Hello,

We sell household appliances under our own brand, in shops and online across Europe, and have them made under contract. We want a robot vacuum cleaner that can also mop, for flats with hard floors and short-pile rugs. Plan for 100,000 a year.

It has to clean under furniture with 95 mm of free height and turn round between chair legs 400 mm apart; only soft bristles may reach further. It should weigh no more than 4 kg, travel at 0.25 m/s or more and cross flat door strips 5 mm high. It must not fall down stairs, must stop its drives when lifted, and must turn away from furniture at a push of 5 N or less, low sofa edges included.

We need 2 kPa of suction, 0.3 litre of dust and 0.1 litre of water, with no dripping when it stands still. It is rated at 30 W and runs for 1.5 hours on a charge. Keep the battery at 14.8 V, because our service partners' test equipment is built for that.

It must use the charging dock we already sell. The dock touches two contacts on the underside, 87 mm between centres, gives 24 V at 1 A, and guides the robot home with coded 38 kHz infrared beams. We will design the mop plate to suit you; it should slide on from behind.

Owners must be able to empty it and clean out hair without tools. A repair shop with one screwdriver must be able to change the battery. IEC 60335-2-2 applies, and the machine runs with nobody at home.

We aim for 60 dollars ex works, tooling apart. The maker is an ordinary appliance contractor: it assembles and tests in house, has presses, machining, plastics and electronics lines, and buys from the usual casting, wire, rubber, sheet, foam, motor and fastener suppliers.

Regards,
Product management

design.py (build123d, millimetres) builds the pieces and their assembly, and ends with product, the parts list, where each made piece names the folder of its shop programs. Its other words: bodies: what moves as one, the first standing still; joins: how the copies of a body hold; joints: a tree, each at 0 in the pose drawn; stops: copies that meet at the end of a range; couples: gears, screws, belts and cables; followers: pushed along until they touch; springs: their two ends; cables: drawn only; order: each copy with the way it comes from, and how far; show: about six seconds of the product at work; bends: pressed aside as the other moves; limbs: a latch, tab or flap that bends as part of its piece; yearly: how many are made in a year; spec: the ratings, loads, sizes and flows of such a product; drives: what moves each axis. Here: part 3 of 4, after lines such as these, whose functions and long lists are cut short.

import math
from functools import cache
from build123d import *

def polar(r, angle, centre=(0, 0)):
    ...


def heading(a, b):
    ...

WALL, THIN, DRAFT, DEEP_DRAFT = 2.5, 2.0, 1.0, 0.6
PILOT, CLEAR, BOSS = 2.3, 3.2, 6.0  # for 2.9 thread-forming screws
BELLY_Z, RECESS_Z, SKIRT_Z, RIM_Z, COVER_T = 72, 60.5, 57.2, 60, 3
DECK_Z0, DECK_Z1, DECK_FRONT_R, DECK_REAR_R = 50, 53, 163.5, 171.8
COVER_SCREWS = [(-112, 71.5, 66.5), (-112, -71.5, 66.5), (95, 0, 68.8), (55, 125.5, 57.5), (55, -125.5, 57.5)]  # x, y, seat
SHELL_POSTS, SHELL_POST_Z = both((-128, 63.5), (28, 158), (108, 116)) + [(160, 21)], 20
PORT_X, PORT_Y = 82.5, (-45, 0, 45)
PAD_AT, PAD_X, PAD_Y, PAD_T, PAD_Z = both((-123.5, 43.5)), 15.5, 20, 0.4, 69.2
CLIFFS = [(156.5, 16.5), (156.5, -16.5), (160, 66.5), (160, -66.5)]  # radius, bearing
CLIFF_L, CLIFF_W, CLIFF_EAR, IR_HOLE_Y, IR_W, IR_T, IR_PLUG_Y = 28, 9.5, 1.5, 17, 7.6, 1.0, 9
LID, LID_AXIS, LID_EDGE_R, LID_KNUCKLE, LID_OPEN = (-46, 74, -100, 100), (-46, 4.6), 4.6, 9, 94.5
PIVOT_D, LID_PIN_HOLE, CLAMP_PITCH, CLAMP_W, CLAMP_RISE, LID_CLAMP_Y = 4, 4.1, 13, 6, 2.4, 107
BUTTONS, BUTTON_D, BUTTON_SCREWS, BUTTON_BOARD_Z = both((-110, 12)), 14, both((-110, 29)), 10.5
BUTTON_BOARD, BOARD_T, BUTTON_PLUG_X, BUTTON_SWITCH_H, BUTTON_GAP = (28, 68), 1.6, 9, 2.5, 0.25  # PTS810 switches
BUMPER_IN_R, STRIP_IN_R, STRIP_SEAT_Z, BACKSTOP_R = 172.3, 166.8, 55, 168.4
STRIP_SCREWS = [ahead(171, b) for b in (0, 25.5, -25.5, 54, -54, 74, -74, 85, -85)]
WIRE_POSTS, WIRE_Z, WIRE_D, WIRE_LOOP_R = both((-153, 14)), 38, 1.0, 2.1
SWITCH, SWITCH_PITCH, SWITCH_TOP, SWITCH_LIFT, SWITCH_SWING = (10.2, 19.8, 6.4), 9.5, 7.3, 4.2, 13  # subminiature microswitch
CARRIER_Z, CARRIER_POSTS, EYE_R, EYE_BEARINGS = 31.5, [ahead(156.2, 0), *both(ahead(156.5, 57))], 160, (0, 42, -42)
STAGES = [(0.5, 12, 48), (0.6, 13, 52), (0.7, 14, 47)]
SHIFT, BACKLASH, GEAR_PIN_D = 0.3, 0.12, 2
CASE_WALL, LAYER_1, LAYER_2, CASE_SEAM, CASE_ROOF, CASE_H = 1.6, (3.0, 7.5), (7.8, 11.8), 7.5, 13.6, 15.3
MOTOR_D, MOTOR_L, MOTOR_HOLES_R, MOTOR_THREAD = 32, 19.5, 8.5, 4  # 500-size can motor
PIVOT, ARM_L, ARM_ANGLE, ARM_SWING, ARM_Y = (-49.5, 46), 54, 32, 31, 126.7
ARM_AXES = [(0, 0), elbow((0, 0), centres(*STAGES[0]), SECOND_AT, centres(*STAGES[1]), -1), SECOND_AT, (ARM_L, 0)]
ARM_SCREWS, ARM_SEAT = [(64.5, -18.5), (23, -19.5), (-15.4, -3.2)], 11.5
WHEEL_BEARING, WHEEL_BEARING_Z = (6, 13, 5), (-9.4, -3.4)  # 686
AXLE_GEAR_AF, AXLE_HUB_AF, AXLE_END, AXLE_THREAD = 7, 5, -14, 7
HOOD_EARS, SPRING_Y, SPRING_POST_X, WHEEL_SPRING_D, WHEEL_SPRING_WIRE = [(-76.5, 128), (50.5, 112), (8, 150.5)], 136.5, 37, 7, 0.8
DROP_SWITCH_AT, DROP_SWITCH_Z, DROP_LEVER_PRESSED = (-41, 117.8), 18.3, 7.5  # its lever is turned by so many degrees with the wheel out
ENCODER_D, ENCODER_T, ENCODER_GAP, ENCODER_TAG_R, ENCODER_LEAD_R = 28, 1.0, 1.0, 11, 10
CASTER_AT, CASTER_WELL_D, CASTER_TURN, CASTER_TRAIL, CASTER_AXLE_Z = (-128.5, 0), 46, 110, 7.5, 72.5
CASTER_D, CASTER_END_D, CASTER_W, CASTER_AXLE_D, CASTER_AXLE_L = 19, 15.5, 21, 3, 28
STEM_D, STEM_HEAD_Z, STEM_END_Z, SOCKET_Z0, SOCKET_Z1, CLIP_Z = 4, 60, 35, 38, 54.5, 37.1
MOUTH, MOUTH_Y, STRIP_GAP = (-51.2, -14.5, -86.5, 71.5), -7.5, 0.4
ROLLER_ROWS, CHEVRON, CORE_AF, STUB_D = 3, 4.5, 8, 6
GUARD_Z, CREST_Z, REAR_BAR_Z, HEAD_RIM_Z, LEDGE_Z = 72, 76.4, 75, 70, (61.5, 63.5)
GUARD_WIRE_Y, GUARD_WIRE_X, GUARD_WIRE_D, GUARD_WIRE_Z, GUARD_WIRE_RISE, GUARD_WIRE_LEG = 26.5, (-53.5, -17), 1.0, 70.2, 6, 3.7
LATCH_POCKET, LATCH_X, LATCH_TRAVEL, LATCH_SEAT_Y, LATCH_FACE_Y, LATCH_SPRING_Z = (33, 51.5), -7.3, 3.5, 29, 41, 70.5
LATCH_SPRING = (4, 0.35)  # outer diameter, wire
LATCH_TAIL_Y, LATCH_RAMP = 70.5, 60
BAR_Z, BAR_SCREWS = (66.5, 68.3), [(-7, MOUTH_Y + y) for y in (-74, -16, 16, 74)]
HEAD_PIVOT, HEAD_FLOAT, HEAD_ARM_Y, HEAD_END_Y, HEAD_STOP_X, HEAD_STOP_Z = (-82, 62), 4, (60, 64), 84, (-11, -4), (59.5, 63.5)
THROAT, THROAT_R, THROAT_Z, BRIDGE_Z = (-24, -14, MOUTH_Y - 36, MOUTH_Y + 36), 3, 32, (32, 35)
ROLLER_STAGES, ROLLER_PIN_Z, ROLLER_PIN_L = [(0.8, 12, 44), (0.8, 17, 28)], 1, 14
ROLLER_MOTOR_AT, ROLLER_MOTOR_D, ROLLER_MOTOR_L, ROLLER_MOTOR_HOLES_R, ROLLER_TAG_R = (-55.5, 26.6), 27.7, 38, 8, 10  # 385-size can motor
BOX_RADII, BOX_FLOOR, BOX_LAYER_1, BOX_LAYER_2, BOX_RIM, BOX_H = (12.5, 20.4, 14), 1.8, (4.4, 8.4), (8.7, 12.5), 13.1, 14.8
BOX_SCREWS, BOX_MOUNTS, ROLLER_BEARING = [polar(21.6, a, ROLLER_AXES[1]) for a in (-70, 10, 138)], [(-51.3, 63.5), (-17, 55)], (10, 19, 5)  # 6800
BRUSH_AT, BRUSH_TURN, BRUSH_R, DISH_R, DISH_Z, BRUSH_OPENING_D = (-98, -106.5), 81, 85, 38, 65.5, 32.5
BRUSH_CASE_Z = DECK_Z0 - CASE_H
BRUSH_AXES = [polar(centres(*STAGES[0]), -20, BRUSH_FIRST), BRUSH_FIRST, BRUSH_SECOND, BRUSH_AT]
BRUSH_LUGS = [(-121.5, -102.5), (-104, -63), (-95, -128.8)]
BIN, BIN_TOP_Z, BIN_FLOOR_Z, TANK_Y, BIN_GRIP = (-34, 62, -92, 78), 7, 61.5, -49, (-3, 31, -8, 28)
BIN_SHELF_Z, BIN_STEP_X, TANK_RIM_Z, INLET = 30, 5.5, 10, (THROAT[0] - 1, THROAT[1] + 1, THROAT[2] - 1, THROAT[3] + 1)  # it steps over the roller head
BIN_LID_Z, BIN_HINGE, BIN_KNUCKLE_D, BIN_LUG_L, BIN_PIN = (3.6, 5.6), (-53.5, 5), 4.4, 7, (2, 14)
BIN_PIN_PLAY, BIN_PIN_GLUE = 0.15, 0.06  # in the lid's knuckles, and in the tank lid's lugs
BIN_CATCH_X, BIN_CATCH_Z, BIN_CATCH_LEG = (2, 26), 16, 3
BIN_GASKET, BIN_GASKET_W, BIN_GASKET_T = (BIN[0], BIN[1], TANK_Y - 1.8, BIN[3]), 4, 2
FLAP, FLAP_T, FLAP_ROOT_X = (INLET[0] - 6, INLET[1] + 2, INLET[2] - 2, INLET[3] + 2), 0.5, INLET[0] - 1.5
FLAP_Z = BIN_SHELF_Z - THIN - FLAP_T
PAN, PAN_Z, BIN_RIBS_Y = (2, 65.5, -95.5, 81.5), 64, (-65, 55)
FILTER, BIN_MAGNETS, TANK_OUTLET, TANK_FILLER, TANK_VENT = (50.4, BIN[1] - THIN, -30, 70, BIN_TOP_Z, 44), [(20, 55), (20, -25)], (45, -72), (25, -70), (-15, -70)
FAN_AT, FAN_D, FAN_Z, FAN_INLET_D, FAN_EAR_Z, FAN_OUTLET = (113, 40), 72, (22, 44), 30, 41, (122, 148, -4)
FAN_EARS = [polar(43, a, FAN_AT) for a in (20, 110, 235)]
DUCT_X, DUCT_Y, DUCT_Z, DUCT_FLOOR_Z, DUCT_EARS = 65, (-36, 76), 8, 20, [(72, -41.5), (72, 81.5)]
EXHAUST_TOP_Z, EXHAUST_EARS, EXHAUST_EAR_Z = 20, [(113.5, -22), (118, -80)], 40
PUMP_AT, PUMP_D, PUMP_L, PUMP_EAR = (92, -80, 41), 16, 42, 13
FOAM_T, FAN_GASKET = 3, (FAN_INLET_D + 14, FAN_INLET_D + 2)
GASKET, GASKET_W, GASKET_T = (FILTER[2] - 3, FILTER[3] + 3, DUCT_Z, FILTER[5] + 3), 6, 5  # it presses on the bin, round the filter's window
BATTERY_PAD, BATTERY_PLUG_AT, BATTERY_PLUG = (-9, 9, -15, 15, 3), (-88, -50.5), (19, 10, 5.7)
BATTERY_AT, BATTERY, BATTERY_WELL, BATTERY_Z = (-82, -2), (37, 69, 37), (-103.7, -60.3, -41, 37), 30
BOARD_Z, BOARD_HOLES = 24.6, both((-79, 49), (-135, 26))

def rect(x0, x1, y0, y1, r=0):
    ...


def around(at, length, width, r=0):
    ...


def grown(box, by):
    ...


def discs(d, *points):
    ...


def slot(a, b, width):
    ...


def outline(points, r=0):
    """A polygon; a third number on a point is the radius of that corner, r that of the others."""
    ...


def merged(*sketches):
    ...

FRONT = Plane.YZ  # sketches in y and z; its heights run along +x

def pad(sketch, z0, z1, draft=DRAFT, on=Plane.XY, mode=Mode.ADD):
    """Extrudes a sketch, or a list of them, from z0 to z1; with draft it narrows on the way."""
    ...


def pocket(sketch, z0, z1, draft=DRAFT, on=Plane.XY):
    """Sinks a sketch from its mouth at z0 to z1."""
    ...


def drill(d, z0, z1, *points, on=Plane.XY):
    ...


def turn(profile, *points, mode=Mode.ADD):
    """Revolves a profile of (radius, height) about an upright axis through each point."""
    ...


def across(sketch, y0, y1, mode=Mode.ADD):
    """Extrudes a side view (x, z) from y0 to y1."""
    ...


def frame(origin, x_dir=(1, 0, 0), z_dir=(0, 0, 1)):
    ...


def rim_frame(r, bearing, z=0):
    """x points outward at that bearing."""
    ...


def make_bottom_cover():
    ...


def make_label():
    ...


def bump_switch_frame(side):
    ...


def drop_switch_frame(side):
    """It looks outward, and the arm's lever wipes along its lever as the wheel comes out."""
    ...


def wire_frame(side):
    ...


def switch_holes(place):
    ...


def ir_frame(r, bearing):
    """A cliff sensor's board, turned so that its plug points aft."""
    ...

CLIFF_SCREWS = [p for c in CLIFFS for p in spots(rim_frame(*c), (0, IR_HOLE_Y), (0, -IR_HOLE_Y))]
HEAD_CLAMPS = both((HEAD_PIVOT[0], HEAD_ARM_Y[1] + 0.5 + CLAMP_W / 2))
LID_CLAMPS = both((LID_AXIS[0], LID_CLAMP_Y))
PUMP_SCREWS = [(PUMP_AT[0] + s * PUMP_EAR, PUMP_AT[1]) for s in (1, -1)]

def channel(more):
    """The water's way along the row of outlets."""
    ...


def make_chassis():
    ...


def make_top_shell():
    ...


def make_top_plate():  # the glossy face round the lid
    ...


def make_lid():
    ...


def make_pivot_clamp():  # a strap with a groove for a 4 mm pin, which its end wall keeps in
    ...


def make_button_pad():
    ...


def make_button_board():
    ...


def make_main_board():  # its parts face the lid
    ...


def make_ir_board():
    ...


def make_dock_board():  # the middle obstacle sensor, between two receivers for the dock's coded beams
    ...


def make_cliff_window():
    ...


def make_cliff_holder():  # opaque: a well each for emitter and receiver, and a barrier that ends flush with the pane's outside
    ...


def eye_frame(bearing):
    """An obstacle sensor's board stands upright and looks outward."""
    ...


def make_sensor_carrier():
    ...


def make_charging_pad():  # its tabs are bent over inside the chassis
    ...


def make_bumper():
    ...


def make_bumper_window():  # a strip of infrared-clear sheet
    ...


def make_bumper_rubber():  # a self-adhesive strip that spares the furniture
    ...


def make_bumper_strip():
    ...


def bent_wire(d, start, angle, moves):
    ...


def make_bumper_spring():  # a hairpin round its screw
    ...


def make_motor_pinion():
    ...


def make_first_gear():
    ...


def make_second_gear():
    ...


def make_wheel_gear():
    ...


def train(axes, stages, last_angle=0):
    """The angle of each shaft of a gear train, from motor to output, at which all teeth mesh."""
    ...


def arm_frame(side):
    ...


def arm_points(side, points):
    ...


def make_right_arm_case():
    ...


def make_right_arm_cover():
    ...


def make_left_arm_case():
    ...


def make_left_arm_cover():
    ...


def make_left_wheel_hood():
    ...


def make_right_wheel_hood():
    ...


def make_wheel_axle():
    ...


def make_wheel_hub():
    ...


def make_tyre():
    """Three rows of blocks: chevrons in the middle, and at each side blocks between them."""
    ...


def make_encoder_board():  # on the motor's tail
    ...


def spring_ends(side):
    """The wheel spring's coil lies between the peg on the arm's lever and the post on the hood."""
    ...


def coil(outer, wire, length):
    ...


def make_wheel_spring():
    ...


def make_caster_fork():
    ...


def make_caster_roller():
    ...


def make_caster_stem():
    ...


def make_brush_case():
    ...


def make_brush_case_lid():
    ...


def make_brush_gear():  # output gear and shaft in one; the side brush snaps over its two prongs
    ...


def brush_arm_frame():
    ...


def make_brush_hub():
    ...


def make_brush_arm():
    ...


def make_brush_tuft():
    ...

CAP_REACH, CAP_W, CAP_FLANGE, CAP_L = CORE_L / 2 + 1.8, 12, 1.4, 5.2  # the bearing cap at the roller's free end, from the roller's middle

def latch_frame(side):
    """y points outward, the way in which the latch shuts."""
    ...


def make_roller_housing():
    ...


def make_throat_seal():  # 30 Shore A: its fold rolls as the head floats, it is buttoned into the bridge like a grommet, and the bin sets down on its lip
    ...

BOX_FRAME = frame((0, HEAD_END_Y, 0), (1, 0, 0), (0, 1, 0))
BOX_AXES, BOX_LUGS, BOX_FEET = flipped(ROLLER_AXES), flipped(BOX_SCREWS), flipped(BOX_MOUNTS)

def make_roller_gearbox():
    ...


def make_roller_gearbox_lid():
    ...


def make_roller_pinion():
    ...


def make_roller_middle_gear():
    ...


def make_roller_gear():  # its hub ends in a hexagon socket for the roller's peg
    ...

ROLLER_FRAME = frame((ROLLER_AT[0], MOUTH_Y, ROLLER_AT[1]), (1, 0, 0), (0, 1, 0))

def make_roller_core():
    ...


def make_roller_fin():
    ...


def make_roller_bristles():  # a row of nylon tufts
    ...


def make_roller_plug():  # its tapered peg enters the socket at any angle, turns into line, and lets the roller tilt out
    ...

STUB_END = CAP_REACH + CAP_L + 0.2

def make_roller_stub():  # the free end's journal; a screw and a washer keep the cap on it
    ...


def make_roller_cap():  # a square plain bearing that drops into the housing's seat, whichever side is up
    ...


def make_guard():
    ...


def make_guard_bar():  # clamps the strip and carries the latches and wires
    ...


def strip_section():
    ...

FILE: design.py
def make_guard_strip():
    with BuildPart() as p:
        across(outline(strip_section()), MOUTH[2] + STRIP_GAP, MOUTH[3] - STRIP_GAP)
    return p.part


def guard_wire():
    """A staple with a slight arch: diameter, start, heading and moves in the side view."""
    (x0, x1), r, arch_r, rise = GUARD_WIRE_X, 2 * GUARD_WIRE_D, 30, GUARD_WIRE_RISE
    sine, cosine = math.sin(math.radians(rise)), math.cos(math.radians(rise))
    run = ((x1 - x0) / 2 - r * (1 - sine) - arch_r * sine) / cosine
    return GUARD_WIRE_D, (x0, GUARD_WIRE_Z - GUARD_WIRE_LEG), 90, [GUARD_WIRE_LEG, (rise - 90, r), run, (-2 * rise, arch_r), run, (rise - 90, r), GUARD_WIRE_LEG]


def make_guard_wire():
    return bent_wire(*guard_wire())


def make_latch():  # its long tail guides it, so that the ledge can push it back by the ramp on its toe
    y, top, under = LATCH_FACE_Y, REAR_BAR_Z - THIN - 0.2, BAR_Z[1] + 0.1
    end, toe, run = LATCH_POCKET[1], LEDGE_Z[0] - 0.15, 2.4
    point = toe - 0.6 - run * math.tan(math.radians(LATCH_RAMP))
    side = outline([(y, under), (y + 2, under), (y + 2, toe), (y + 4.4, point), (y + 8.2 - run, point), (y + 8.2, toe - 0.6), (y + 8.2, toe), (y + 5, toe), (y + 5, under),
                    (LATCH_TAIL_Y, under), (LATCH_TAIL_Y, top), (end, top), (end, REAR_BAR_Z - 1.4), (y + 3, REAR_BAR_Z - 1.4), (y + 2.2, REAR_BAR_Z - 0.2), (y, REAR_BAR_Z - 0.2)])
    with BuildPart() as p:
        pad(side, -2.95, 2.95, 0.5, FRONT)
        pad(around((y - 1, LATCH_SPRING_Z), 3, 2), -1, 1, 0, FRONT)  # peg for the spring
        pocket(rect(y + 3.5, LATCH_TAIL_Y - 1.5, under + 1.3, top - 1.3), 2.95, -1.2, DRAFT, FRONT)
    return p.part


def make_latch_spring():
    return coil(*LATCH_SPRING, LATCH_FACE_Y - LATCH_SEAT_Y)


# Bin with water tank
def bin_body(less):
    x0, x1, y0, y1 = grown(BIN, -less)
    floor = BIN_FLOOR_Z - less
    with BuildPart() as p:
        pad(rect(x0, x1, y0, y1, 4.5 - less), BIN_TOP_Z, floor, DEEP_DRAFT)
        pocket(rect(x0 - 5, BIN_STEP_X + less, y0 - 5, y1 + 5), BIN_SHELF_Z - less, BIN_FLOOR_Z, -DEEP_DRAFT)
        across(outline([(x1 - 3.5, floor), (x1 + 1, floor), (x1 + 1, floor - 13)]), y0 - 1, y1 + 1, Mode.SUBTRACT)  # leads it in past the gasket
    return p.part


def filter_window():
    """Its edges are bevelled, so that they ride over the gasket."""
    with BuildPart() as p:
        pad(rect(*grown(GASKET, 1.5 - GASKET_W), 3), BIN[1] + 0.5, BIN[1] - THIN - 0.7, 25, FRONT)
    return p.part

def make_bin():
    fx0, _, fy0, fy1, _, fz1 = FILTER
    x0, x1, y0, y1 = BIN
    floor, (cx0, cx1) = BIN_FLOOR_Z - THIN, BIN_CATCH_X
    with BuildPart() as ribs:
        pad(rect(x0, x1, TANK_Y - 0.8, TANK_Y + 0.8), BIN_TOP_Z, BIN_FLOOR_Z, -0.5)  # between tank and dust
        for y, s in ((fy0, -1), (fy1, 1)):  # the filter drops in between two grooves, onto two ledges
            pad([rect(fx0 - 2, x1, y + s * 0.7, y + s * 1.9), rect(fx0 - 2, fx0 - 0.75, y - s * 3, y + s * 1.9)], BIN_TOP_Z, BIN_FLOOR_Z, -0.5)
            pad(rect(fx0 - 1, x1, y + s * 1.5, y - s * 1), fz1, BIN_FLOOR_Z, -0.5)
        add(bin_body(1), mode=Mode.INTERSECT)
    with BuildPart() as p:
        add(bin_body(0))
        add(bin_body(THIN), mode=Mode.SUBTRACT)
        add(ribs.part)
        pocket(rect(x0 - 1, x1 + 1, y0 - 1, TANK_Y + 0.9), BIN_TOP_Z, TANK_RIM_Z, 0)
        pocket(rect(*INLET, THROAT_R + 1), BIN_SHELF_Z, BIN_SHELF_Z - THIN)
        add(filter_window(), mode=Mode.SUBTRACT)
        barb = [(y1 - 1, BIN_TOP_Z), (y1, BIN_TOP_Z), (y1 + 1.2, BIN_TOP_Z + 2.5), (y1 + 1.1, BIN_CATCH_Z), (y1 - 1, BIN_CATCH_Z)]
        pad(outline(barb), cx0 + BIN_CATCH_LEG + 0.5, cx1 - BIN_CATCH_LEG - 0.5, 0, FRONT)
        pad(discs(9.5, *BIN_MAGNETS), floor, floor - 2.6)
        drill(6.1, BIN_FLOOR_Z, BIN_FLOOR_Z - 3, *BIN_MAGNETS)
        pocket(discs(10.4, TANK_OUTLET), BIN_FLOOR_Z, BIN_FLOOR_Z - 0.9, 0)
        drill(7, floor, BIN_FLOOR_Z, TANK_OUTLET)
    return p.part


BIN_ENDS = ((BIN[0], 1), (BIN[1], -1))  # each end of the hinge, and the way inward


def make_bin_lid():  # it opens the whole dust room, and folds back flat over the tank
    x0, x1, y0, y1 = BIN_GASKET
    (top, under), (gx0, gx1, gy0, gy1), (cx0, cx1), depth = BIN_LID_Z, BIN_GRIP, BIN_CATCH_X, 11
    with BuildPart() as p:
        pad(outline([(x0, y0), (x1, y0), (x1, y1, 4.5), (x0, y1, 4.5)]), under, top, 0)
        pad(merged(*[rect(x, x + 1.3, y0 + 6, y1 - 6) for x in (x0 + BIN_GASKET_W + 0.5, FILTER[0] - 4.5)]), under, under + 5)
        pad(rect(*grown(BIN_GRIP, 1.6), 7.6), under, top + depth + 1.6)
        for a, b in ((gx0, (gx0 + gx1) / 2 - 1), ((gx0 + gx1) / 2 + 1, gx1)):  # a finger goes in at each side of the grip
            pocket(rect(a, b, gy0, gy1, 6), top, top + depth)
        for x, s in BIN_ENDS:
            start = x + s * (BIN_LUG_L + 0.3)
            pad(merged(discs(BIN_KNUCKLE_D, BIN_HINGE), rect(BIN_HINGE[0], y0 + 1, top, under)), start, start + s * 9, 0, FRONT)
            drill(BIN_PIN[0] + BIN_PIN_PLAY, start, x + s * (BIN_PIN[1] + 0.5), BIN_HINGE, on=FRONT)
        # the catch is a loop that springs over the bin's barb, with a lip for the finger
        end = BIN_CATCH_Z + 4.5
        pad(rect(cx0, cx1, y1 - 1, y1 + 1.8), under, top, 0)
        pad(rect(cx0, cx1, y1 + 0.2, y1 + 1.8), under, end, DEEP_DRAFT)
        pad(rect(cx0 + BIN_CATCH_LEG + 0.5, cx1 - BIN_CATCH_LEG - 0.5, y1 + 1, y1 + 4), end - 1.8, end, 0)
        pocket(rect(cx0 + BIN_CATCH_LEG, cx1 - BIN_CATCH_LEG, y1, y1 + 5), top, BIN_CATCH_Z, DEEP_DRAFT)
    return p.part


def make_bin_gasket():  # foam, drawn as it is before the rim squeezes it
    with BuildPart() as p:
        pad(rect(*BIN_GASKET, 2) - rect(*grown(BIN_GASKET, -BIN_GASKET_W), 1), 0, BIN_GASKET_T, 0)
    return p.part


def make_inlet_flap():  # glued along its front edge; the air lifts it, and it falls shut when the fan stops
    with BuildPart() as p:
        pad(rect(*FLAP, 2), 0, FLAP_T, 0)
    return p.part


def make_tank_lid():  # welded to the tank's rim, where its lip finds the place; it carries the hinge of the bin's lid
    x0, x1, y0, _ = BIN
    top, edge, (axis_y, axis_z), r = TANK_RIM_Z - THIN, TANK_Y + 0.7, BIN_HINGE, BIN_KNUCKLE_D / 2
    lip = grown((x0, x1, y0, edge), -THIN - 0.2)
    with BuildPart() as lugs:
        pad(merged(*[rect(x, x + s * BIN_LUG_L, axis_y - r - 1, axis_y + r + 1) for x, s in BIN_ENDS]), top, 0)
        pad(merged(discs(2 * r, BIN_HINGE), rect(axis_y - r, axis_y + r, axis_z, top)), x0 - 1, x1 + 1, 0, FRONT, Mode.INTERSECT)
    with BuildPart() as p:
        pad(outline([(x0, y0, 4.5), (x1, y0, 4.5), (x1, edge), (x0, edge)]), TANK_RIM_Z, top, 0)
        add(lugs.part)
        pad(rect(*lip, 2.4) - rect(*grown(lip, -1.2), 1.2), TANK_RIM_Z, TANK_RIM_Z + 1.5, 0)
        pad(rect(x0, x1, edge - THIN, edge), top, BIN_TOP_Z, 0)  # closes the rim that the gasket lies on
        for x, s in BIN_ENDS:
            drill(BIN_PIN[0] + BIN_PIN_GLUE, x, x + s * BIN_LUG_L, BIN_HINGE, on=FRONT)
            pad(discs(3, (x + s * 9, y0 + 5)), top, 2 * axis_z - BIN_LID_Z[0])  # the open lid rests here
        drill(16, TANK_RIM_Z, top, TANK_FILLER)
        drill(4, TANK_RIM_Z, top, TANK_VENT)
    return p.part


def make_tank_plug():
    z = TANK_RIM_Z - THIN
    with BuildPart() as p:
        turn([(0, z - 1.5), (11, z - 1.5), (11, z), (8.25, z), (8.25, z + 4), (7.6, z + 5), (6.2, z + 5), (6.2, z), (0, z)])
        pad(slot((9, 0), (15, 0), 7), z - 1.5, z, 0)
    return p.part


MANIFOLD_Z, NOZZLE_Z = 58, 68


def make_manifold():  # welded onto the deck, it shares the water among the three outlets
    points = [(PORT_X, y) for y in PORT_Y]
    with BuildPart() as p:
        pad(channel(3.6), DECK_Z1, MANIFOLD_Z)
        turn([(0, MANIFOLD_Z), (2.3, MANIFOLD_Z), (2.1, NOZZLE_Z), (0, NOZZLE_Z)], *points)
        pocket(channel(0), DECK_Z1, MANIFOLD_Z - 1.8)
        pocket(discs(1.8, *points), MANIFOLD_Z - THIN, NOZZLE_Z, DEEP_DRAFT)
    return p.part


def make_water_outlet():
    with BuildPart() as p:
        turn([(2, NOZZLE_Z - 4), (3.6, NOZZLE_Z - 4), (3.6, BELLY_Z - COVER_T), (2.4, BELLY_Z - COVER_T), (2.3, BELLY_Z - 0.8), (1.7, BELLY_Z - 0.3), (0.5, BELLY_Z - 0.3), (0.65, NOZZLE_Z), (1.92, NOZZLE_Z)])
    return p.part


def duct_plan(less):
    (y0, y1), (fx, fy) = DUCT_Y, FAN_AT
    x0 = DUCT_X + less
    return outline([(x0, y0 + less, 2.5 - less), (78 - less, y0 + less, 4 - less), (88 - less, 2 + less, 12 + less), (fx + 25 - less, fy - 25 + less, 20 - less), (fx + 25 - less, fy + 22 - less, 20 - less), (88, y1 - less, 20 - less), (x0, y1 - less, 2.5 - less)])


def grille():
    y0, y1, z0, z1, bar = *grown(GASKET, -GASKET_W), 2
    wide, high = (y1 - y0 + bar) / 4, (z1 - z0 + bar) / 3
    return merged(*[rect(y0 + i * wide, y0 + (i + 1) * wide - bar, z0 + k * high, z0 + (k + 1) * high - bar, 1) for i in range(4) for k in range(3)])


def make_intake_duct():
    deep_x, deep_z = FAN_AT[0] - FAN_D / 2 - 0.6, GASKET[3] + 0.2

    def duct(less):
        with BuildPart() as d:
            pad(duct_plan(less), DUCT_Z, deep_z - less, DEEP_DRAFT)
            pocket(rect(deep_x - less, 180, -100, 100), DUCT_FLOOR_Z - less, deep_z, -DEEP_DRAFT)
        return d.part

    with BuildPart() as p:
        add(duct(0))
        pad(merged(*[slot(ear, (ear[0], y), 7) for ear, y in zip(DUCT_EARS, (DUCT_Y[0] + 3, DUCT_Y[1] - 3))]), DUCT_Z, DUCT_Z + THIN, 0)
        add(duct(THIN), mode=Mode.SUBTRACT)
        pocket(discs(FAN_INLET_D + 2, FAN_AT), DUCT_FLOOR_Z - THIN, DUCT_FLOOR_Z)
        drill(CLEAR, DUCT_Z, DUCT_Z + THIN, *DUCT_EARS)
        pocket(grille(), DUCT_X - 1, DUCT_X + 3.5, 0, FRONT)
    return p.part


def make_intake_lid():
    with BuildPart() as p:
        pad(duct_plan(0), DUCT_Z, DUCT_Z - THIN, 0)
        pad(offset_ring(duct_plan(THIN + 0.15), 1.2), DUCT_Z, DUCT_Z + 1.5, 0)
    return p.part


def offset_ring(sketch, width):
    with BuildSketch() as s:
        add(sketch)
        offset(amount=-width, kind=Kind.INTERSECTION, mode=Mode.SUBTRACT)
    return s.sketch


def make_filter_gasket():  # foam, drawn as it is before the bin squeezes it
    with BuildPart() as p:
        pad(rect(*GASKET, 2) - rect(*grown(GASKET, -GASKET_W), 1), 0, GASKET_T, 0)
    return p.part


def make_fan_gasket():
    with BuildPart() as p:
        pad(discs(FAN_GASKET[0]) - discs(FAN_GASKET[1]), 0, FOAM_T, 0)
    return p.part


def make_battery_pad():
    with BuildPart() as p:
        pad(rect(*BATTERY_PAD), 0, FOAM_T, 0)
    return p.part


def exhaust_plan(less):
    x0 = FAN_OUTLET[0]
    return outline([(x0 - 4 + less, -less, 3 - less), (172, -less), (172, -92 + less), (128 + less, -92 + less, 8 - less), (x0 - 4 + less, -45, 30 - less)])


def make_exhaust_duct():
    x0, x1, _ = FAN_OUTLET
    with BuildPart() as p:
        pad(exhaust_plan(0), DECK_Z0, EXHAUST_TOP_Z, DEEP_DRAFT)
        pad(merged(*[slot(ear, (ear[0] + 8, ear[1]), 7) for ear in EXHAUST_EARS]), EXHAUST_EAR_Z, EXHAUST_EAR_Z + THIN, 0)
        pocket(exhaust_plan(THIN), DECK_Z0, EXHAUST_TOP_Z + THIN, DEEP_DRAFT)
        pad(discs(2 * DECK_REAR_R - 0.4), DECK_Z0, EXHAUST_TOP_Z, DEEP_DRAFT, mode=Mode.INTERSECT)
        pocket(rect(x0 - 0.3, x1 + 0.3, -4, 1), FAN_Z[0] + 1.7, DECK_Z0, -DEEP_DRAFT)
        drill(CLEAR, EXHAUST_EAR_Z, EXHAUST_EAR_Z + THIN, *EXHAUST_EARS)
    return p.part


def make_pump_strap():
    r = PUMP_D / 2
    with BuildPart() as p:
        pad(slot((-PUMP_EAR, 0), (PUMP_EAR, 0), 8), 0, -THIN, 0)
        across(discs(PUMP_D + 3.6) & rect(-r - 3, r + 3, -r - 3, 0), -4, 4)
        across(discs(PUMP_D), -5, 5, Mode.SUBTRACT)
        drill(CLEAR, 0, -THIN, (PUMP_EAR, 0), (-PUMP_EAR, 0))
    return p.part


# Bought parts
@cache
def pan_screw(d, length, head_d, head_h, point):
    arm, wide = 0.56 * head_d, 0.14 * head_d
    with BuildPart() as p:
        turn([(0, -length), (0.1 * d if point > 0.5 else d / 2 - point, -length), (d / 2, point - length), (d / 2, 0), (head_d / 2, 0), (head_d / 2, 0.55 * head_h), (0.33 * head_d, head_h), (0, head_h)])
        pocket(merged(around((0, 0), arm, wide), around((0, 0), wide, arm)), head_h, 0.3 * head_h, 0)
    return p.part


def tapping(d, length):
    return pan_screw(d, length, round(1.9 * d, 1), round(0.83 * d, 1), 0.8 * d)


def machine_screw(d, length):  # ISO 7045
    return pan_screw(d, length, *{2.5: (5, 2.1), 3: (5.6, 2.4)}[d], 0.3)


@cache
def ring(outer, inner, height):
    with BuildPart() as p:
        pad(discs(outer) - discs(inner) if inner else discs(outer), 0, height, 0)
    return p.part


def bearing_rings(bore_d, outer_d, width):
    split = round(bore_d + 0.315 * (outer_d - bore_d), 1)
    return ring(split, bore_d, width), ring(outer_d, split + 0.1, width)


@cache
def dowel(d, length):  # ISO 2338
    with BuildPart() as p:
        turn([(0, 0), (0.4 * d, 0), (d / 2, 0.1 * d), (d / 2, length - 0.1 * d), (0.4 * d, length), (0, length)])
    return p.part


def make_stem_clip():  # DIN 6799, for a groove of 3.2
    with BuildPart() as p:
        pad(discs(7) - discs(3.2) - outline([(0, 1.3), (1.5, 1.3), (4, 2.4), (4, -2.4), (1.5, -1.3), (0, -1.3)]), 0, 0.6, 0)
    return p.part


def can_motor(d, length, boss_d, shaft_d, holes_r, tag_r):
    """Its face is at z = 0, its tapped holes on y, its tags on the tail."""
    with BuildPart() as p:
        turn([(shaft_d / 2 + 0.05, 1.4), (boss_d / 2, 1.4), (boss_d / 2, 0), (d / 2 - 0.7, 0), (d / 2, -0.7), (d / 2, -length), (3.2, -length), (3.2, -length - 1), (shaft_d / 2 + 0.05, -length - 1)])
        drill(2.5, 0, -MOTOR_THREAD, (0, holes_r), (0, -holes_r))
        pad(discs(1.5, (0, tag_r), (0, -tag_r)), -length, -length - 2.5, 0)
    return p.part


def make_motor_500():
    return can_motor(MOTOR_D, MOTOR_L, 6.3, 2, MOTOR_HOLES_R, ENCODER_TAG_R)


def make_motor_385():
    return can_motor(ROLLER_MOTOR_D, ROLLER_MOTOR_L, 10, 2.3, ROLLER_MOTOR_HOLES_R, ROLLER_TAG_R)


def shaft(d, z0, z1):
    """A motor's shaft, with a straight knurl for its pinion."""
    with BuildPart() as p:
        pad(discs(d), z0, z1, 0)
        pad(merged(around((0, 0), d + 0.08, 0.3), around((0, 0), 0.3, d + 0.08)), z1 - 3.6, z1 - 0.6, 0)
    return p.part


def make_switch():  # it looks along +x; its two holes lie on y
    depth, length, thick = SWITCH
    with BuildPart() as p:
        pad(rect(SWITCH_TOP - depth, SWITCH_TOP, -length / 2, length / 2, 0.6), -thick / 2, thick / 2, 0)
        pocket(rect(SWITCH_TOP - 3.5, SWITCH_TOP, -8.5, -7.6), -1.8, 1.8, 0)
        drill(2.35, -thick / 2, thick / 2, (0, SWITCH_PITCH / 2), (0, -SWITCH_PITCH / 2))
    return p.part


def make_switch_lever():
    x, tip, t = SWITCH_TOP, SWITCH_TOP + SWITCH_LIFT, 0.3
    with BuildPart() as p:
        pad(outline([(x - 3.5, -8.5), (x + 0.7, -8.5), (tip, 7), (tip, 9), (tip - t, 9), (tip - t, 7), (x + 0.7 - t + 0.05, -8.2), (x - 3.5, -8.2)]), -1.8, 1.8, 0)
    return p.part


def make_battery():  # four 18650 cells with their protection board, in a sleeve with a pull tab
    wide, length, high = BATTERY
    with BuildPart() as p:
        across(rect(-wide / 2, wide / 2, 0, high, 9), -length / 2, length / 2)
        pad(rect(-6, 6, length / 2 - 17, length / 2), high, high + 0.3, 0)
    return p.part


def make_fan_casing():
    (z0, z1), (x0, x1, end), wall = FAN_Z, FAN_OUTLET, 1.6
    with BuildPart() as p:
        turn([(0, z0), (FAN_D / 2 - 1.8, z0), (FAN_D / 2, z0 + 1.8), (FAN_D / 2, z1 - 1.8), (FAN_D / 2 - 1.8, z1), (17, z1), (17, z1 + 5), (0, z1 + 5)], FAN_AT)
        pad(rect(x0, x1, end, FAN_AT[1]), z0 + 2, z1, 0)
        pad(merged(*[slot(ear, polar(FAN_D / 2, heading(FAN_AT, ear), FAN_AT), 10) for ear in FAN_EARS]), FAN_EAR_Z - 1.5, FAN_EAR_Z + 0.5, 0)
        drill(FAN_D - 2 * wall - 1, z0 + wall, z1 - wall, FAN_AT)
        pocket(rect(x0 + wall, x1 - wall - 1, end, FAN_AT[1] - 5), z0 + 2 + wall, z1 - wall - 1, 0)
        drill(FAN_INLET_D, z0, z0 + wall, FAN_AT)
        drill(3.1, z1 - wall, z1 + 4, FAN_AT)
        drill(5.6, z0, z1, *FAN_EARS)
    return p.part


def make_fan_impeller():
    z0, z1, r, vanes = FAN_Z[0] + 3, FAN_Z[1] - 2.5, 28, 9
    with BuildPart() as p:
        turn([(0, z1 - 9), (3, z1 - 9), (10, z1 - 1.5), (r, z1 - 1.5), (r, z1), (1.5, z1), (1.5, FAN_Z[1] + 4), (0, FAN_Z[1] + 4)])
        pad(merged(*[slot(polar(13, k * 360 / vanes), polar(r - 0.6, k * 360 / vanes + 48), 1) for k in range(vanes)]), z1 - 1, z0 + 1, 0)
        pad(discs(2 * r) - discs(FAN_INLET_D - 2), z0, z0 + 1.2, 0)
    return p.part


def make_grommet():
    z = FAN_EAR_Z
    with BuildPart() as p:
        turn([(2, z - 3), (4, z - 3), (4, z - 1.5), (2.8, z - 1.5), (2.8, z + 0.5), (4, z + 0.5), (4, z + 3), (2, z + 3)])
    return p.part


def make_pump():  # its rollers pinch the tube shut when it stands; it lies along y, its square head and two barbs toward +y
    with BuildPart() as p:
        across(discs(PUMP_D), -PUMP_L / 2, PUMP_L / 2)
        across(around((0, 0), PUMP_D, 2 * (DECK_Z0 - PUMP_AT[2]), 2), PUMP_L / 2 - 7, PUMP_L / 2)
        across(discs(3, (-3.5, 0), (3.5, 0)), PUMP_L / 2, PUMP_L / 2 + 6)
        across(discs(1.4, (-3.5, 0), (3.5, 0)), PUMP_L / 2 - 4, PUMP_L / 2 + 6, Mode.SUBTRACT)
    return p.part


def make_tank_valve():  # drawn with its slit held open by the elbow's spigot
    z = BIN_FLOOR_Z
    with BuildPart() as p:
        turn([(1.5, z), (5, z), (5, z - 0.9), (3.7, z - 0.9), (3.7, z - THIN), (4.1, z - THIN), (3.4, z - 3), (1.3, z - 3.2)])
    return p.part


def make_tank_vent():  # lets air in as the water goes, and no water out
    z = TANK_RIM_Z - THIN
    with BuildPart() as p:
        turn([(1, z - 1), (3.2, z - 1), (3.2, z), (2.15, z), (2.15, z + 3.5), (0.6, z + 8), (0, z + 8), (0, z + 7), (1, z + 3.5)])
    return p.part


def make_battery_plug():  # both halves, pushed together along x
    length, wide, thick = BATTERY_PLUG
    with BuildPart() as p:
        pad(around((0, thick / 2), wide, thick), 0, 0.65 * length, 0, FRONT)
        pad(around((0, thick / 2), wide - 1.4, thick - 1.5), 0, length, 0, FRONT)
    return p.part


def make_tank_elbow():
    z = PAN_Z + 2.4
    with BuildPart() as p:
        turn([(0, BIN_FLOOR_Z - 4), (1.2, BIN_FLOOR_Z - 4), (1.55, BIN_FLOOR_Z - 3.3), (1.55, PAN_Z), (2.5, PAN_Z), (2.5, z + 2), (0, z + 2)])
        pad(discs(3, (0, z)), 0, 9, 0, FRONT)
        drill(1.5, BIN_FLOOR_Z - 4, z + 0.7)
        drill(1.4, 0, 9, (0, z), on=FRONT)
    return p.part


def make_filter():  # pleated paper in a frame, whose foam rim is drawn squeezed
    x0, x1, y0, y1, z0, z1 = FILTER
    pitch, count = 3.4, 27
    start = (y0 + y1 - pitch * count) / 2
    pleats = [(x0 + 1.4 if k % 2 else x1 - 1.4, start + k * pitch) for k in range(count + 1)]
    with BuildPart() as p:
        pad(rect(y0, y1, z0, z1) - rect(start + 0.2, start + pitch * count - 0.2, z0 + 3, z1 - 3), x0, x1, 0, FRONT)
        pad(outline([(x - 0.6, y) for x, y in pleats] + [(x + 0.6, y) for x, y in pleats[::-1]]), z0 + 2, z1 - 2, 0)
    return p.part


# Places
def down(x, y, z):
    """A screw whose head looks toward the belly."""
    return Pos(x, y, z)


def up(x, y, z):
    return Location((x, y, z), (180, 0, 0))


def turned(at, angle, z=0):
    return Location((*at, z), (0, 0, angle))


SIDES = {"left": 1, "right": -1}
ARM = {s: arm_frame(s) for s in (1, -1)}
ARM_SHAFTS = {s: [ARM[s] * turned(at, a) for at, a in zip(arm_points(s, ARM_AXES), train(arm_points(s, ARM_AXES), STAGES))] for s in (1, -1)}
ARM_MOTOR = {s: ARM[s] * Rot(0, 0, heading(*arm_points(s, ARM_AXES)[:2])) for s in (1, -1)}
BRUSH_SHAFTS = [turned(at, a, BRUSH_CASE_Z) for at, a in zip(BRUSH_AXES, train(BRUSH_AXES, STAGES, BRUSH_TURN))]
BRUSH_MOTOR = turned(BRUSH_AXES[0], heading(*BRUSH_AXES[:2]), BRUSH_CASE_Z)
BRUSH_ARMS = [turned(BRUSH_AT, BRUSH_TURN + a) * brush_arm_frame() for a in (0, 120, 240)]
BOX_SHAFTS = [BOX_FRAME * turned(at, a) for at, a in zip(BOX_AXES, train(BOX_AXES, ROLLER_STAGES))]
BOX_MOTOR = BOX_FRAME * turned(BOX_AXES[0], heading(*BOX_AXES[:2]))
BOX_BEARING = BOX_SHAFTS[2] * Pos(0, 0, BOX_LAYER_1[0] - 0.3 - ROLLER_BEARING[2])
CASTER = turned(CASTER_AT, CASTER_TURN)
CASTER_AXLE = CASTER * Location((CASTER_TRAIL, 0, CASTER_AXLE_Z), (90, 0, 0))
SWITCHES = [bump_switch_frame(1), bump_switch_frame(-1), drop_switch_frame(1), drop_switch_frame(-1)]
CLAMPS = [up(x, y, z + CLAMP_RISE) * Rot(0, 0, 180 * (y > 0)) for points, (_, z) in ((LID_CLAMPS, LID_AXIS), (HEAD_CLAMPS, HEAD_PIVOT)) for x, y in points]
LEVER_ROOT = Pos(SWITCH_TOP - 3.5, -8.2)
SWITCH_LEVERS = SWITCHES[:2] + [place * LEVER_ROOT * Rot(0, 0, DROP_LEVER_PRESSED) * LEVER_ROOT.inverse() for place in SWITCHES[2:]]
ENCODER_FACE = -MOTOR_L - ENCODER_GAP - ENCODER_T
ENCODER_Z = ENCODER_FACE - 3.5
FREE_END = ROLLER_FRAME * Rot(0, 180, 0)
BATTERY_PADS = [Pos(*BATTERY_AT, BATTERY_Z + BATTERY[2]), *[frame((BATTERY_AT[0], BATTERY_AT[1] + s * BATTERY[1] / 2, BATTERY_Z + BATTERY[2] / 2), z_dir=(0, s, 0)) for s in (1, -1)]]
FILTER_EDGE = Pos(FILTER[1], 0, FILTER[4])  # the filter leans with the bin's wall

if __name__ == "__main__":
    screw, long_screw, small_screw, mid_screw, switch_screw = tapping(2.9, 9.5), tapping(2.9, 13), tapping(2.2, 6.5), tapping(2.2, 9.5), tapping(2.2, 13)
    motor, pinion, first_gear, second_gear, gear_pin = make_motor_500(), make_motor_pinion(), make_first_gear(), make_second_gear(), dowel(GEAR_PIN_D, 14)
    (wheel_inner, wheel_outer), (roller_inner, roller_outer) = bearing_rings(*WHEEL_BEARING), bearing_rings(*ROLLER_BEARING)
    wheel_gear, axle, hub, tyre, wheel_spring = make_wheel_gear(), make_wheel_axle(), make_wheel_hub(), make_tyre(), make_wheel_spring()
    wheel_rotor, encoder_board, ir_board, cliff_window = shaft(2, ENCODER_Z, LAYER_1[1]), make_encoder_board(), make_ir_board(), make_cliff_window()
    switch, switch_lever, clamp, charging_pad, bumper_spring = make_switch(), make_switch_lever(), make_pivot_clamp(), make_charging_pad(), make_bumper_spring()
    cliff_holder, battery_pad = make_cliff_holder(), make_battery_pad()
    fin, bristles, latch, latch_spring, wire = make_roller_fin(), make_roller_bristles(), make_latch(), make_latch_spring(), make_guard_wire()
    brush_arm, tuft, outlet, grommet, washer = make_brush_arm(), make_brush_tuft(), make_water_outlet(), make_grommet(), ring(7, 3.2, 0.5)
    here = Location()
    assembly = Compound(children=[
        here * make_chassis(),  # Chassis-1
        here * make_bottom_cover(),  # Bottom cover-1
        *[down(*at) * screw for at in COVER_SCREWS],  # Cover screw
        Pos(0, 0, BELLY_Z - 0.3) * make_label(),  # Label-1
        here * make_top_shell(),  # Top shell-1
        here * make_top_plate(),  # Top plate-1
        *[down(*at, SHELL_POST_Z + THIN) * long_screw for at in SHELL_POSTS],  # Shell screw
        here * make_lid(),  # Lid-1
        *[frame((LID_AXIS[0], s * (LID[3] - 8), LID_AXIS[1]), z_dir=(0, s, 0)) * dowel(PIVOT_D, 18) for s in (1, -1)],  # Lid pin
        *[place * clamp for place in CLAMPS],  # Pivot clamp
        *[place * up(s * CLAMP_PITCH / 2, 0, -THIN) * small_screw for place in CLAMPS for s in (1, -1)],  # Clamp screw
        here * make_button_pad(),  # Button pad-1
        up(BUTTONS[0][0], 0, BUTTON_BOARD_Z + BOARD_T) * make_button_board(),  # Button board-1
        *[down(*at, BUTTON_BOARD_Z + BOARD_T) * small_screw for at in BUTTON_SCREWS],  # Button board screw
        up(0, 0, BOARD_Z) * make_main_board(),  # Main board-1
        *[up(*at, BOARD_Z - BOARD_T) * screw for at in BOARD_HOLES],  # Board screw
        Pos(*BATTERY_AT, BATTERY_Z) * make_battery(),  # Battery-1
        *[place * battery_pad for place in BATTERY_PADS],  # Battery pad
        Pos(*BATTERY_PLUG_AT, DECK_Z1) * make_battery_plug(),  # Battery plug-1
        *[Pos(*at, PAD_Z) * charging_pad for at in PAD_AT],  # Charging pad
        *[ir_frame(*c) * ir_board for c in CLIFFS],  # Infrared board
        *[eye_frame(b) * ir_board for b in EYE_BEARINGS[1:]],  # Infrared board
        eye_frame(EYE_BEARINGS[0]) * make_dock_board(),  # Dock board-1
        *[rim_frame(*c, DECK_Z1 + IR_T) * cliff_holder for c in CLIFFS],  # Cliff holder
        *[rim_frame(*c, DECK_Z1 + IR_T) * cliff_window for c in CLIFFS],  # Cliff window
        *[down(*at, DECK_Z1 + IR_T + CLIFF_EAR) * mid_screw for at in CLIFF_SCREWS],  # Cliff screw
        here * make_sensor_carrier(),  # Sensor carrier-1
        *[up(*at, CARRIER_Z - THIN) * screw for at in CARRIER_POSTS],  # Carrier screw
        *[place * switch for place in SWITCHES],  # Microswitch
        *[place * switch_lever for place in SWITCH_LEVERS],  # Microswitch lever
        *[up(*at, place.position.Z - SWITCH[2] / 2) * switch_screw for place in SWITCHES for at in switch_holes(place)],  # Switch screw
        here * make_bumper(),  # Bumper-1
        here * make_bumper_window(),  # Bumper window-1
        here * make_bumper_rubber(),  # Bumper rubber-1
        here * make_bumper_strip(),  # Bumper strip-1
        *[down(*at, STRIP_SEAT_Z) * small_screw for at in STRIP_SCREWS],  # Strip screw
        *[wire_frame(s) * bumper_spring for s in (1, -1)],  # Bumper spring
        *[up(*at, WIRE_Z - WIRE_D / 2) * screw for at in WIRE_POSTS],  # Spring screw
        here * make_left_wheel_hood(),  # Left wheel hood-1
        here * make_right_wheel_hood(),  # Right wheel hood-1
        *[up(x, s * y, PIVOT[1] - WALL) * screw for s in (1, -1) for x, y in HOOD_EARS],  # Hood screw
        ARM[1] * make_left_arm_case(),  # Left arm case-1
        ARM[1] * make_left_arm_cover(),  # Left arm cover-1
        ARM[-1] * make_right_arm_case(),  # Right arm case-1
        ARM[-1] * make_right_arm_cover(),  # Right arm cover-1
        *[ARM[s] * down(*at, ARM_SEAT) * mid_screw for s in (1, -1) for at in arm_points(s, ARM_SCREWS)],  # Arm screw
        *[ARM_MOTOR[s] * motor for s in (1, -1)],  # Wheel motor
        *[ARM_SHAFTS[s][0] * wheel_rotor for s in (1, -1)],  # Wheel motor rotor
        *[ARM_MOTOR[s] * Location((0, 0, -MOTOR_L - ENCODER_GAP), (0, 180, 0)) * encoder_board for s in (1, -1)],  # Encoder board
        *[ARM_SHAFTS[s][0] * Pos(0, 0, ENCODER_Z) * ring(13, 2.03, 2) for s in (1, -1)],  # Encoder magnet
        BRUSH_MOTOR * motor,  # Brush motor-1
        BRUSH_SHAFTS[0] * shaft(2, -MOTOR_L - 1, LAYER_1[1]),  # Brush motor rotor-1
        *[place * down(0, s * MOTOR_HOLES_R, CASE_WALL) * machine_screw(2.5, 5) for place in (ARM_MOTOR[1], ARM_MOTOR[-1], BRUSH_MOTOR) for s in (1, -1)],  # Motor screw
        *[BOX_MOTOR * down(0, s * ROLLER_MOTOR_HOLES_R, BOX_FLOOR) * machine_screw(2.5, 5) for s in (1, -1)],  # Motor screw
        *[shafts[0] * pinion for shafts in (*ARM_SHAFTS.values(), BRUSH_SHAFTS)],  # Motor pinion
        *[shafts[1] * first_gear for shafts in (*ARM_SHAFTS.values(), BRUSH_SHAFTS)],  # First gear
        *[shafts[2] * second_gear for shafts in (*ARM_SHAFTS.values(), BRUSH_SHAFTS)],  # Second gear
        *[place * gear_pin for shafts in (*ARM_SHAFTS.values(), BRUSH_SHAFTS) for place in shafts[1:3]],  # Gear pin
        *[ARM_SHAFTS[s][3] * wheel_gear for s in (1, -1)],  # Wheel gear
        *[ARM_SHAFTS[s][3] * axle for s in (1, -1)],  # Wheel axle
        *[ARM_SHAFTS[s][3] * Pos(0, 0, z) * wheel_inner for s in (1, -1) for z in WHEEL_BEARING_Z],  # Wheel bearing inner ring

        *[ARM_SHAFTS[s][3] * Pos(0, 0, z) * wheel_outer for s in (1, -1) for z in WHEEL_BEARING_Z],  # Wheel bearing outer ring
        *[ARM_SHAFTS[s][3] * hub for s in (1, -1)],  # Wheel hub
        *[ARM_SHAFTS[s][3] * tyre for s in (1, -1)],  # Tyre
        *[ARM_SHAFTS[s][3] * up(0, 0, AXLE_END) * washer for s in (1, -1)],  # Hub washer
        *[ARM_SHAFTS[s][3] * up(0, 0, AXLE_END - 0.5) * machine_screw(3, 6) for s in (1, -1)],  # Hub screw
        *[frame(spring_ends(s)[0], (0, 1, 0), (1, 0, 0)) * wheel_spring for s in (1, -1)],  # Wheel spring
        CASTER * make_caster_fork(),  # Caster fork-1
        CASTER * make_caster_stem(),  # Caster stem-1
        CASTER * Pos(0, 0, CLIP_Z) * make_stem_clip(),  # Stem clip-1
        CASTER_AXLE * Pos(0, 0, -CASTER_AXLE_L / 2) * dowel(CASTER_AXLE_D, CASTER_AXLE_L),  # Caster axle-1
        CASTER_AXLE * make_caster_roller(),  # Caster roller-1
        Pos(0, 0, BRUSH_CASE_Z) * make_brush_case(),  # Brush case-1
        Pos(0, 0, BRUSH_CASE_Z) * make_brush_case_lid(),  # Brush case lid-1
        *[up(*at, BRUSH_CASE_Z + CASE_ROOF - WALL) * long_screw for at in BRUSH_LUGS],  # Brush case screw
        BRUSH_SHAFTS[3] * make_brush_gear(),  # Brush gear-1
        turned(BRUSH_AT, BRUSH_TURN) * make_brush_hub(),  # Brush hub-1
        *[place * brush_arm for place in BRUSH_ARMS],  # Brush arm
        *[place * tuft for place in BRUSH_ARMS],  # Brush tuft
        here * make_roller_housing(),  # Roller housing-1
        here * make_throat_seal(),  # Throat seal-1
        BOX_FRAME * make_roller_gearbox(),  # Roller gearbox-1
        BOX_FRAME * make_roller_gearbox_lid(),  # Roller gearbox lid-1
        *[BOX_FRAME * down(*at, BOX_H) * small_screw for at in BOX_LUGS],  # Gearbox screw
        *[BOX_FRAME * down(*at, BOX_FLOOR) * small_screw for at in BOX_FEET],  # Gearbox foot screw
        BOX_MOTOR * make_motor_385(),  # Roller motor-1
        BOX_SHAFTS[0] * shaft(2.3, -ROLLER_MOTOR_L - 1, BOX_LAYER_2[1]),  # Roller motor rotor-1
        BOX_SHAFTS[0] * make_roller_pinion(),  # Roller pinion-1
        BOX_SHAFTS[1] * make_roller_middle_gear(),  # Roller middle gear-1
        BOX_SHAFTS[1] * Pos(0, 0, ROLLER_PIN_Z) * dowel(3, ROLLER_PIN_L),  # Roller gear pin-1
        BOX_SHAFTS[2] * make_roller_gear(),  # Roller gear-1
        BOX_BEARING * roller_inner,  # Roller bearing inner ring-1
        BOX_BEARING * roller_outer,  # Roller bearing outer ring-1
        ROLLER_FRAME * make_roller_core(),  # Roller core-1
        *[ROLLER_FRAME * Rot(0, 0, k * 360 / ROLLER_ROWS) * fin for k in range(ROLLER_ROWS)],  # Roller fin
        *[ROLLER_FRAME * Rot(0, 0, (k + 0.5) * 360 / ROLLER_ROWS) * bristles for k in range(ROLLER_ROWS)],  # Roller bristles
        ROLLER_FRAME * make_roller_plug(),  # Roller plug-1
        FREE_END * make_roller_stub(),  # Roller stub-1
        FREE_END * Pos(0, 0, CAP_REACH) * make_roller_cap(),  # Roller cap-1
        FREE_END * Pos(0, 0, STUB_END) * washer,  # Cap washer-1
        FREE_END * Pos(0, 0, STUB_END + 0.5) * screw,  # Cap screw-1
        here * make_guard(),  # Guard-1
        here * make_guard_bar(),  # Guard bar-1
        here * make_guard_strip(),  # Guard strip-1
        *[up(*at, BAR_Z[0]) * small_screw for at in BAR_SCREWS],  # Guard screw
        *[frame((0, MOUTH_Y + s * GUARD_WIRE_Y, 0), z_dir=(0, -1, 0)) * wire for s in (1, -1)],  # Guard wire
        *[latch_frame(s) * latch for s in (1, -1)],  # Latch
        *[latch_frame(s) * Location((0, LATCH_SEAT_Y, LATCH_SPRING_Z), (-90, 0, 0)) * latch_spring for s in (1, -1)],  # Latch spring
        here * make_fan_casing(),  # Fan casing-1
        Pos(*FAN_AT) * make_fan_impeller(),  # Fan impeller-1
        *[Pos(*at) * grommet for at in FAN_EARS],  # Fan grommet
        *[Pos(*at, FAN_EAR_Z - 3) * ring(4, 3.1, 6) for at in FAN_EARS],  # Fan sleeve
        *[up(*at, FAN_EAR_Z - 3) * washer for at in FAN_EARS],  # Fan washer
        *[up(*at, FAN_EAR_Z - 3.5) * long_screw for at in FAN_EARS],  # Fan screw
        up(*FAN_AT, FAN_Z[0]) * make_fan_gasket(),  # Fan gasket-1
        here * make_intake_duct(),  # Intake duct-1
        here * make_intake_lid(),  # Intake lid-1
        frame((DUCT_X + 0.2 - GASKET_T, 0, 0), (0, 1, 0), (1, 0, 0)) * make_filter_gasket(),  # Filter gasket-1
        here * make_exhaust_duct(),  # Exhaust duct-1
        *[up(*at, z) * screw for ears, z in ((DUCT_EARS, DUCT_Z), (EXHAUST_EARS, EXHAUST_EAR_Z)) for at in ears],  # Duct screw
        here * make_bin(),  # Bin-1
        here * make_bin_lid(),  # Bin lid-1
        Pos(0, 0, BIN_LID_Z[1]) * make_bin_gasket(),  # Bin gasket-1
        *[frame((x, *BIN_HINGE), (0, 1, 0), (s, 0, 0)) * dowel(*BIN_PIN) for x, s in BIN_ENDS],  # Bin pin
        Pos(0, 0, FLAP_Z) * make_inlet_flap(),  # Inlet flap-1
        FILTER_EDGE * Rot(0, -DEEP_DRAFT, 0) * FILTER_EDGE.inverse() * make_filter(),  # Filter-1
        here * make_tank_lid(),  # Tank lid-1
        Pos(*TANK_VENT) * make_tank_vent(),  # Tank vent-1
        Pos(*TANK_FILLER) * make_tank_plug(),  # Tank plug-1
        Pos(*TANK_OUTLET) * make_tank_valve(),  # Tank valve-1
        *[Pos(*at, z) * ring(6, 0, 3) for z in (BIN_FLOOR_Z - 3, BIN_FLOOR_Z) for at in BIN_MAGNETS],  # Bin magnet
        Pos(*TANK_OUTLET) * make_tank_elbow(),  # Hose elbow-1
        Pos(*PUMP_AT) * make_pump(),  # Pump-1
        Pos(*PUMP_AT) * make_pump_strap(),  # Pump strap-1
        *[up(*at, PUMP_AT[2] - THIN) * screw for at in PUMP_SCREWS],  # Pump screw
        here * make_manifold(),  # Water manifold-1
        *[Pos(PORT_X, y) * outlet for y in PORT_Y],  # Water outlet
    ])


def made(name, material, finish, **more):
    return {name: {"folder": name.lower().replace(" ", "_"), "material": material, "finish": finish, **more}}


def alike(material, finish, *names):
    return {name: made(name, material, finish)[name] for name in names}


def bought(what, *names, **more):
    return {name: {"bought": what, **more} for name in names}


def copies(name, *numbers):
    """Named copies; one number n stands for 1 to n."""
    return [f"{name}-{k}" for k in (range(1, numbers[0] + 1) if len(numbers) == 1 else numbers)]


def one(*names):
    return [f"{name}-1" for name in names]


def tapped(d, pitch, r, depth):
    return [{"male": False, "d": d, "pitch": pitch, "from": [0, s * r, 0], "to": [0, s * r, -depth]} for s in (1, -1)]


WHITE, PALE, GREY, BLACK, CLEAR_PLASTIC = "#e9ebec plastic", "#cdd2d2 plastic", "#8e9094 plastic", "#17171a plastic", "clear"
ACETAL, NATURAL, STEEL = "acetal (POM)", "#efe9d8 plastic", "zinc steel"
WHEEL_MOTOR = "DC motor 500 size 12 V 3 W, 4500 rpm, knurled shaft that stands out at both ends"
BRUSH_MOTOR_NAME = "DC motor 500 size 12 V 3 W, 8000 rpm, knurled shaft"
ROLLER_MOTOR = "DC motor 385 size 14.4 V 9 W, 8000 rpm, knurled shaft"
FAN = "brushless suction motor with fan and driver, 14.4 V 15 W, 15000 rpm, 2 kPa"
MICROSWITCH = "microswitch with hinge lever, 30 V 0.1 A, 1.4 mm to trip and 2.5 mm beyond"
pieces = {
    **alike("ABS", WHITE, "Top plate", "Bumper", "Bumper strip", "Intake duct", "Intake lid", "Exhaust duct", "Water manifold", "Pump strap"),
    **made("Lid", "PC", WHITE), **made("Roller housing", "ABS", PALE), **made("Guard", "PC", PALE), **made("Guard bar", "PA6-GF30", PALE),
    **alike("PA6-GF30", WHITE, "Left wheel hood", "Right wheel hood"),
    **alike(ACETAL, WHITE, "Left arm case", "Left arm cover", "Right arm case", "Right arm cover", "Motor pinion", "Second gear", "Roller pinion", "Roller gear",
            "Pivot clamp", "Roller cap", "Brush case", "Brush case lid", "Brush hub"),
    **alike(ACETAL, PALE, "Roller gearbox", "Roller gearbox lid", "Wheel hub", "Caster fork"),
    **alike("PA6", NATURAL, "First gear", "Wheel gear", "Brush gear", "Roller middle gear"),
    **alike("PC", CLEAR_PLASTIC, "Bin", "Bin lid", "Tank lid"),
    **alike("silicone", "#dfe2e4 rubber", "Button pad", "Tank plug", "Water outlet", "Throat seal"),
    **alike("foam", "black foam", "Filter gasket", "Fan gasket", "Bin gasket", "Battery pad"),
    **alike("FR4", "green", "Main board", "Button board", "Infrared board", "Dock board", "Encoder board"),
    **alike("ABS V0", WHITE, "Chassis", "Bottom cover"), **made("Top shell", "ABS V0", GREY), **alike("ABS", BLACK, "Sensor carrier", "Cliff holder"), **made("Label", "PET", "#d6d9d8 plastic"),
    **made("Bumper window", "PC", BLACK), **made("Cliff window", "PC", BLACK),
    **made("Charging pad", "brass C260", "nickel", set=True),
    **made("Bumper spring", "stainless spring steel 301", "stainless steel", flexible=True),
    **made("Guard wire", "stainless spring steel 301", "stainless steel"),
    **made("Wheel spring", "spring steel", STEEL), **made("Latch spring", "spring steel", "blackened steel"),
    **made("Wheel axle", "cold-heading steel C10C", STEEL, threads=[{"male": False, "d": 3, "pitch": 0.5, "from": [0, 0, AXLE_END], "to": [0, 0, AXLE_END + AXLE_THREAD]}]),
    **made("Caster stem", "cold-heading steel C10C", STEEL),
    **made("Tyre", "rubber NR", "black rubber"), **made("Bumper rubber", "rubber EPDM", "black rubber"), **made("Inlet flap", "rubber EPDM", "black rubber"),
    **made("Caster roller", "PA6", BLACK), **made("Latch", ACETAL, "#b9b6ac plastic"),
    **made("Brush arm", "TPE", "#dddcd2 rubber"), **made("Roller fin", "TPE", "#2c2f35 rubber"), **made("Guard strip", "TPE", "#3b424b rubber"),
    **made("Roller core", "ABS", BLACK), **alike("PA6", BLACK, "Roller plug", "Roller stub"),
    **bought("TAPPING 2.9x9.5", "Cover screw", "Board screw", "Carrier screw", "Spring screw", "Hood screw", "Duct screw", "Pump screw", "Cap screw"),
    **bought("TAPPING 2.9x13", "Shell screw", "Fan screw", "Brush case screw"),
    **bought("TAPPING 2.2x6.5", "Clamp screw", "Button board screw", "Strip screw", "Gearbox screw", "Gearbox foot screw", "Guard screw"),
    **bought("TAPPING 2.2x9.5", "Arm screw", "Cliff screw"), **bought("TAPPING 2.2x13", "Switch screw"),
    **bought("ISO7045 M2.5x5", "Motor screw"), **bought("ISO7045 M3x6", "Hub screw"), **bought("ISO7089 M3", "Hub washer", "Fan washer", "Cap washer"), **bought("DIN6799 3.2", "Stem clip"),
    **bought("ISO2338 4x18", "Lid pin"), **bought("ISO2338 2x14", "Gear pin", "Bin pin"), **bought("ISO2338 3x14", "Roller gear pin"), **bought("ISO2338 3x28", "Caster axle"),
    **bought("BEARING 686", "Wheel bearing inner ring", "Wheel bearing outer ring"), **bought("BEARING 6800", "Roller bearing inner ring", "Roller bearing outer ring"),
    **bought("MAGNET 6x3", "Bin magnet"),
    **bought(WHEEL_MOTOR, "Wheel motor", finish=STEEL, material="steel", grams=46, threads=tapped(2.5, 0.45, MOTOR_HOLES_R, MOTOR_THREAD)),
    **bought(WHEEL_MOTOR, "Wheel motor rotor", finish="steel", material="steel"),
    **bought(BRUSH_MOTOR_NAME, "Brush motor", finish=STEEL, material="steel", grams=46, threads=tapped(2.5, 0.45, MOTOR_HOLES_R, MOTOR_THREAD)),
    **bought(BRUSH_MOTOR_NAME, "Brush motor rotor", finish="steel", material="steel"),
    **bought(ROLLER_MOTOR, "Roller motor", finish=STEEL, material="steel", grams=78, threads=tapped(2.5, 0.45, ROLLER_MOTOR_HOLES_R, MOTOR_THREAD)),
    **bought(ROLLER_MOTOR, "Roller motor rotor", finish="steel", material="steel"),
    **bought(FAN, "Fan casing", finish=BLACK, material="PBT-GF30", grams=125), **bought(FAN, "Fan impeller", finish=BLACK, material="PBT-GF30", grams=22),
    **bought("encoder magnet disc 13 x 2, 8 poles", "Encoder magnet", finish="dark grey plastic", material="ferrite", grams=1),
    **bought(MICROSWITCH, "Microswitch", finish=BLACK, material="PBT", grams=1.5),
    **bought(MICROSWITCH, "Microswitch lever", finish="stainless steel", material="stainless steel", grams=0.2, flexible=True),
    **bought("lithium-ion battery pack 14.8 V 3200 mAh, 4 x 18650, with protection board, thermistor and pull tab", "Battery", finish="#1c5fc4 plastic", material="lithium-ion cells", grams=210),
    **bought("peristaltic water pump 12 V 1 W, 16 mm", "Pump", finish=STEEL, material="steel", grams=28),
    **bought("three-pole wire-to-wire plug and socket, 3 mm pitch, 8 A", "Battery plug", finish=WHITE, material="PA66", grams=2),
    **bought("hose elbow 3 mm", "Hose elbow", finish=WHITE, material="ABS", grams=0.2),
    **bought("self-closing cross-slit valve for a 7 mm hole", "Tank valve", finish="#dfe2e4 rubber", material="silicone", grams=0.2),
    **bought("duckbill valve for a 4 mm hole", "Tank vent", finish="#dfe2e4 rubber", material="silicone", grams=0.1),
    **bought("spacer sleeve 4 x 3.1 x 6", "Fan sleeve", finish="brass", material="brass", grams=0.3),
    **bought("pleated HEPA filter 100 x 37 x 10 with mesh, foam rim and pull tab", "Filter", finish="white paper", material="paper", grams=11),
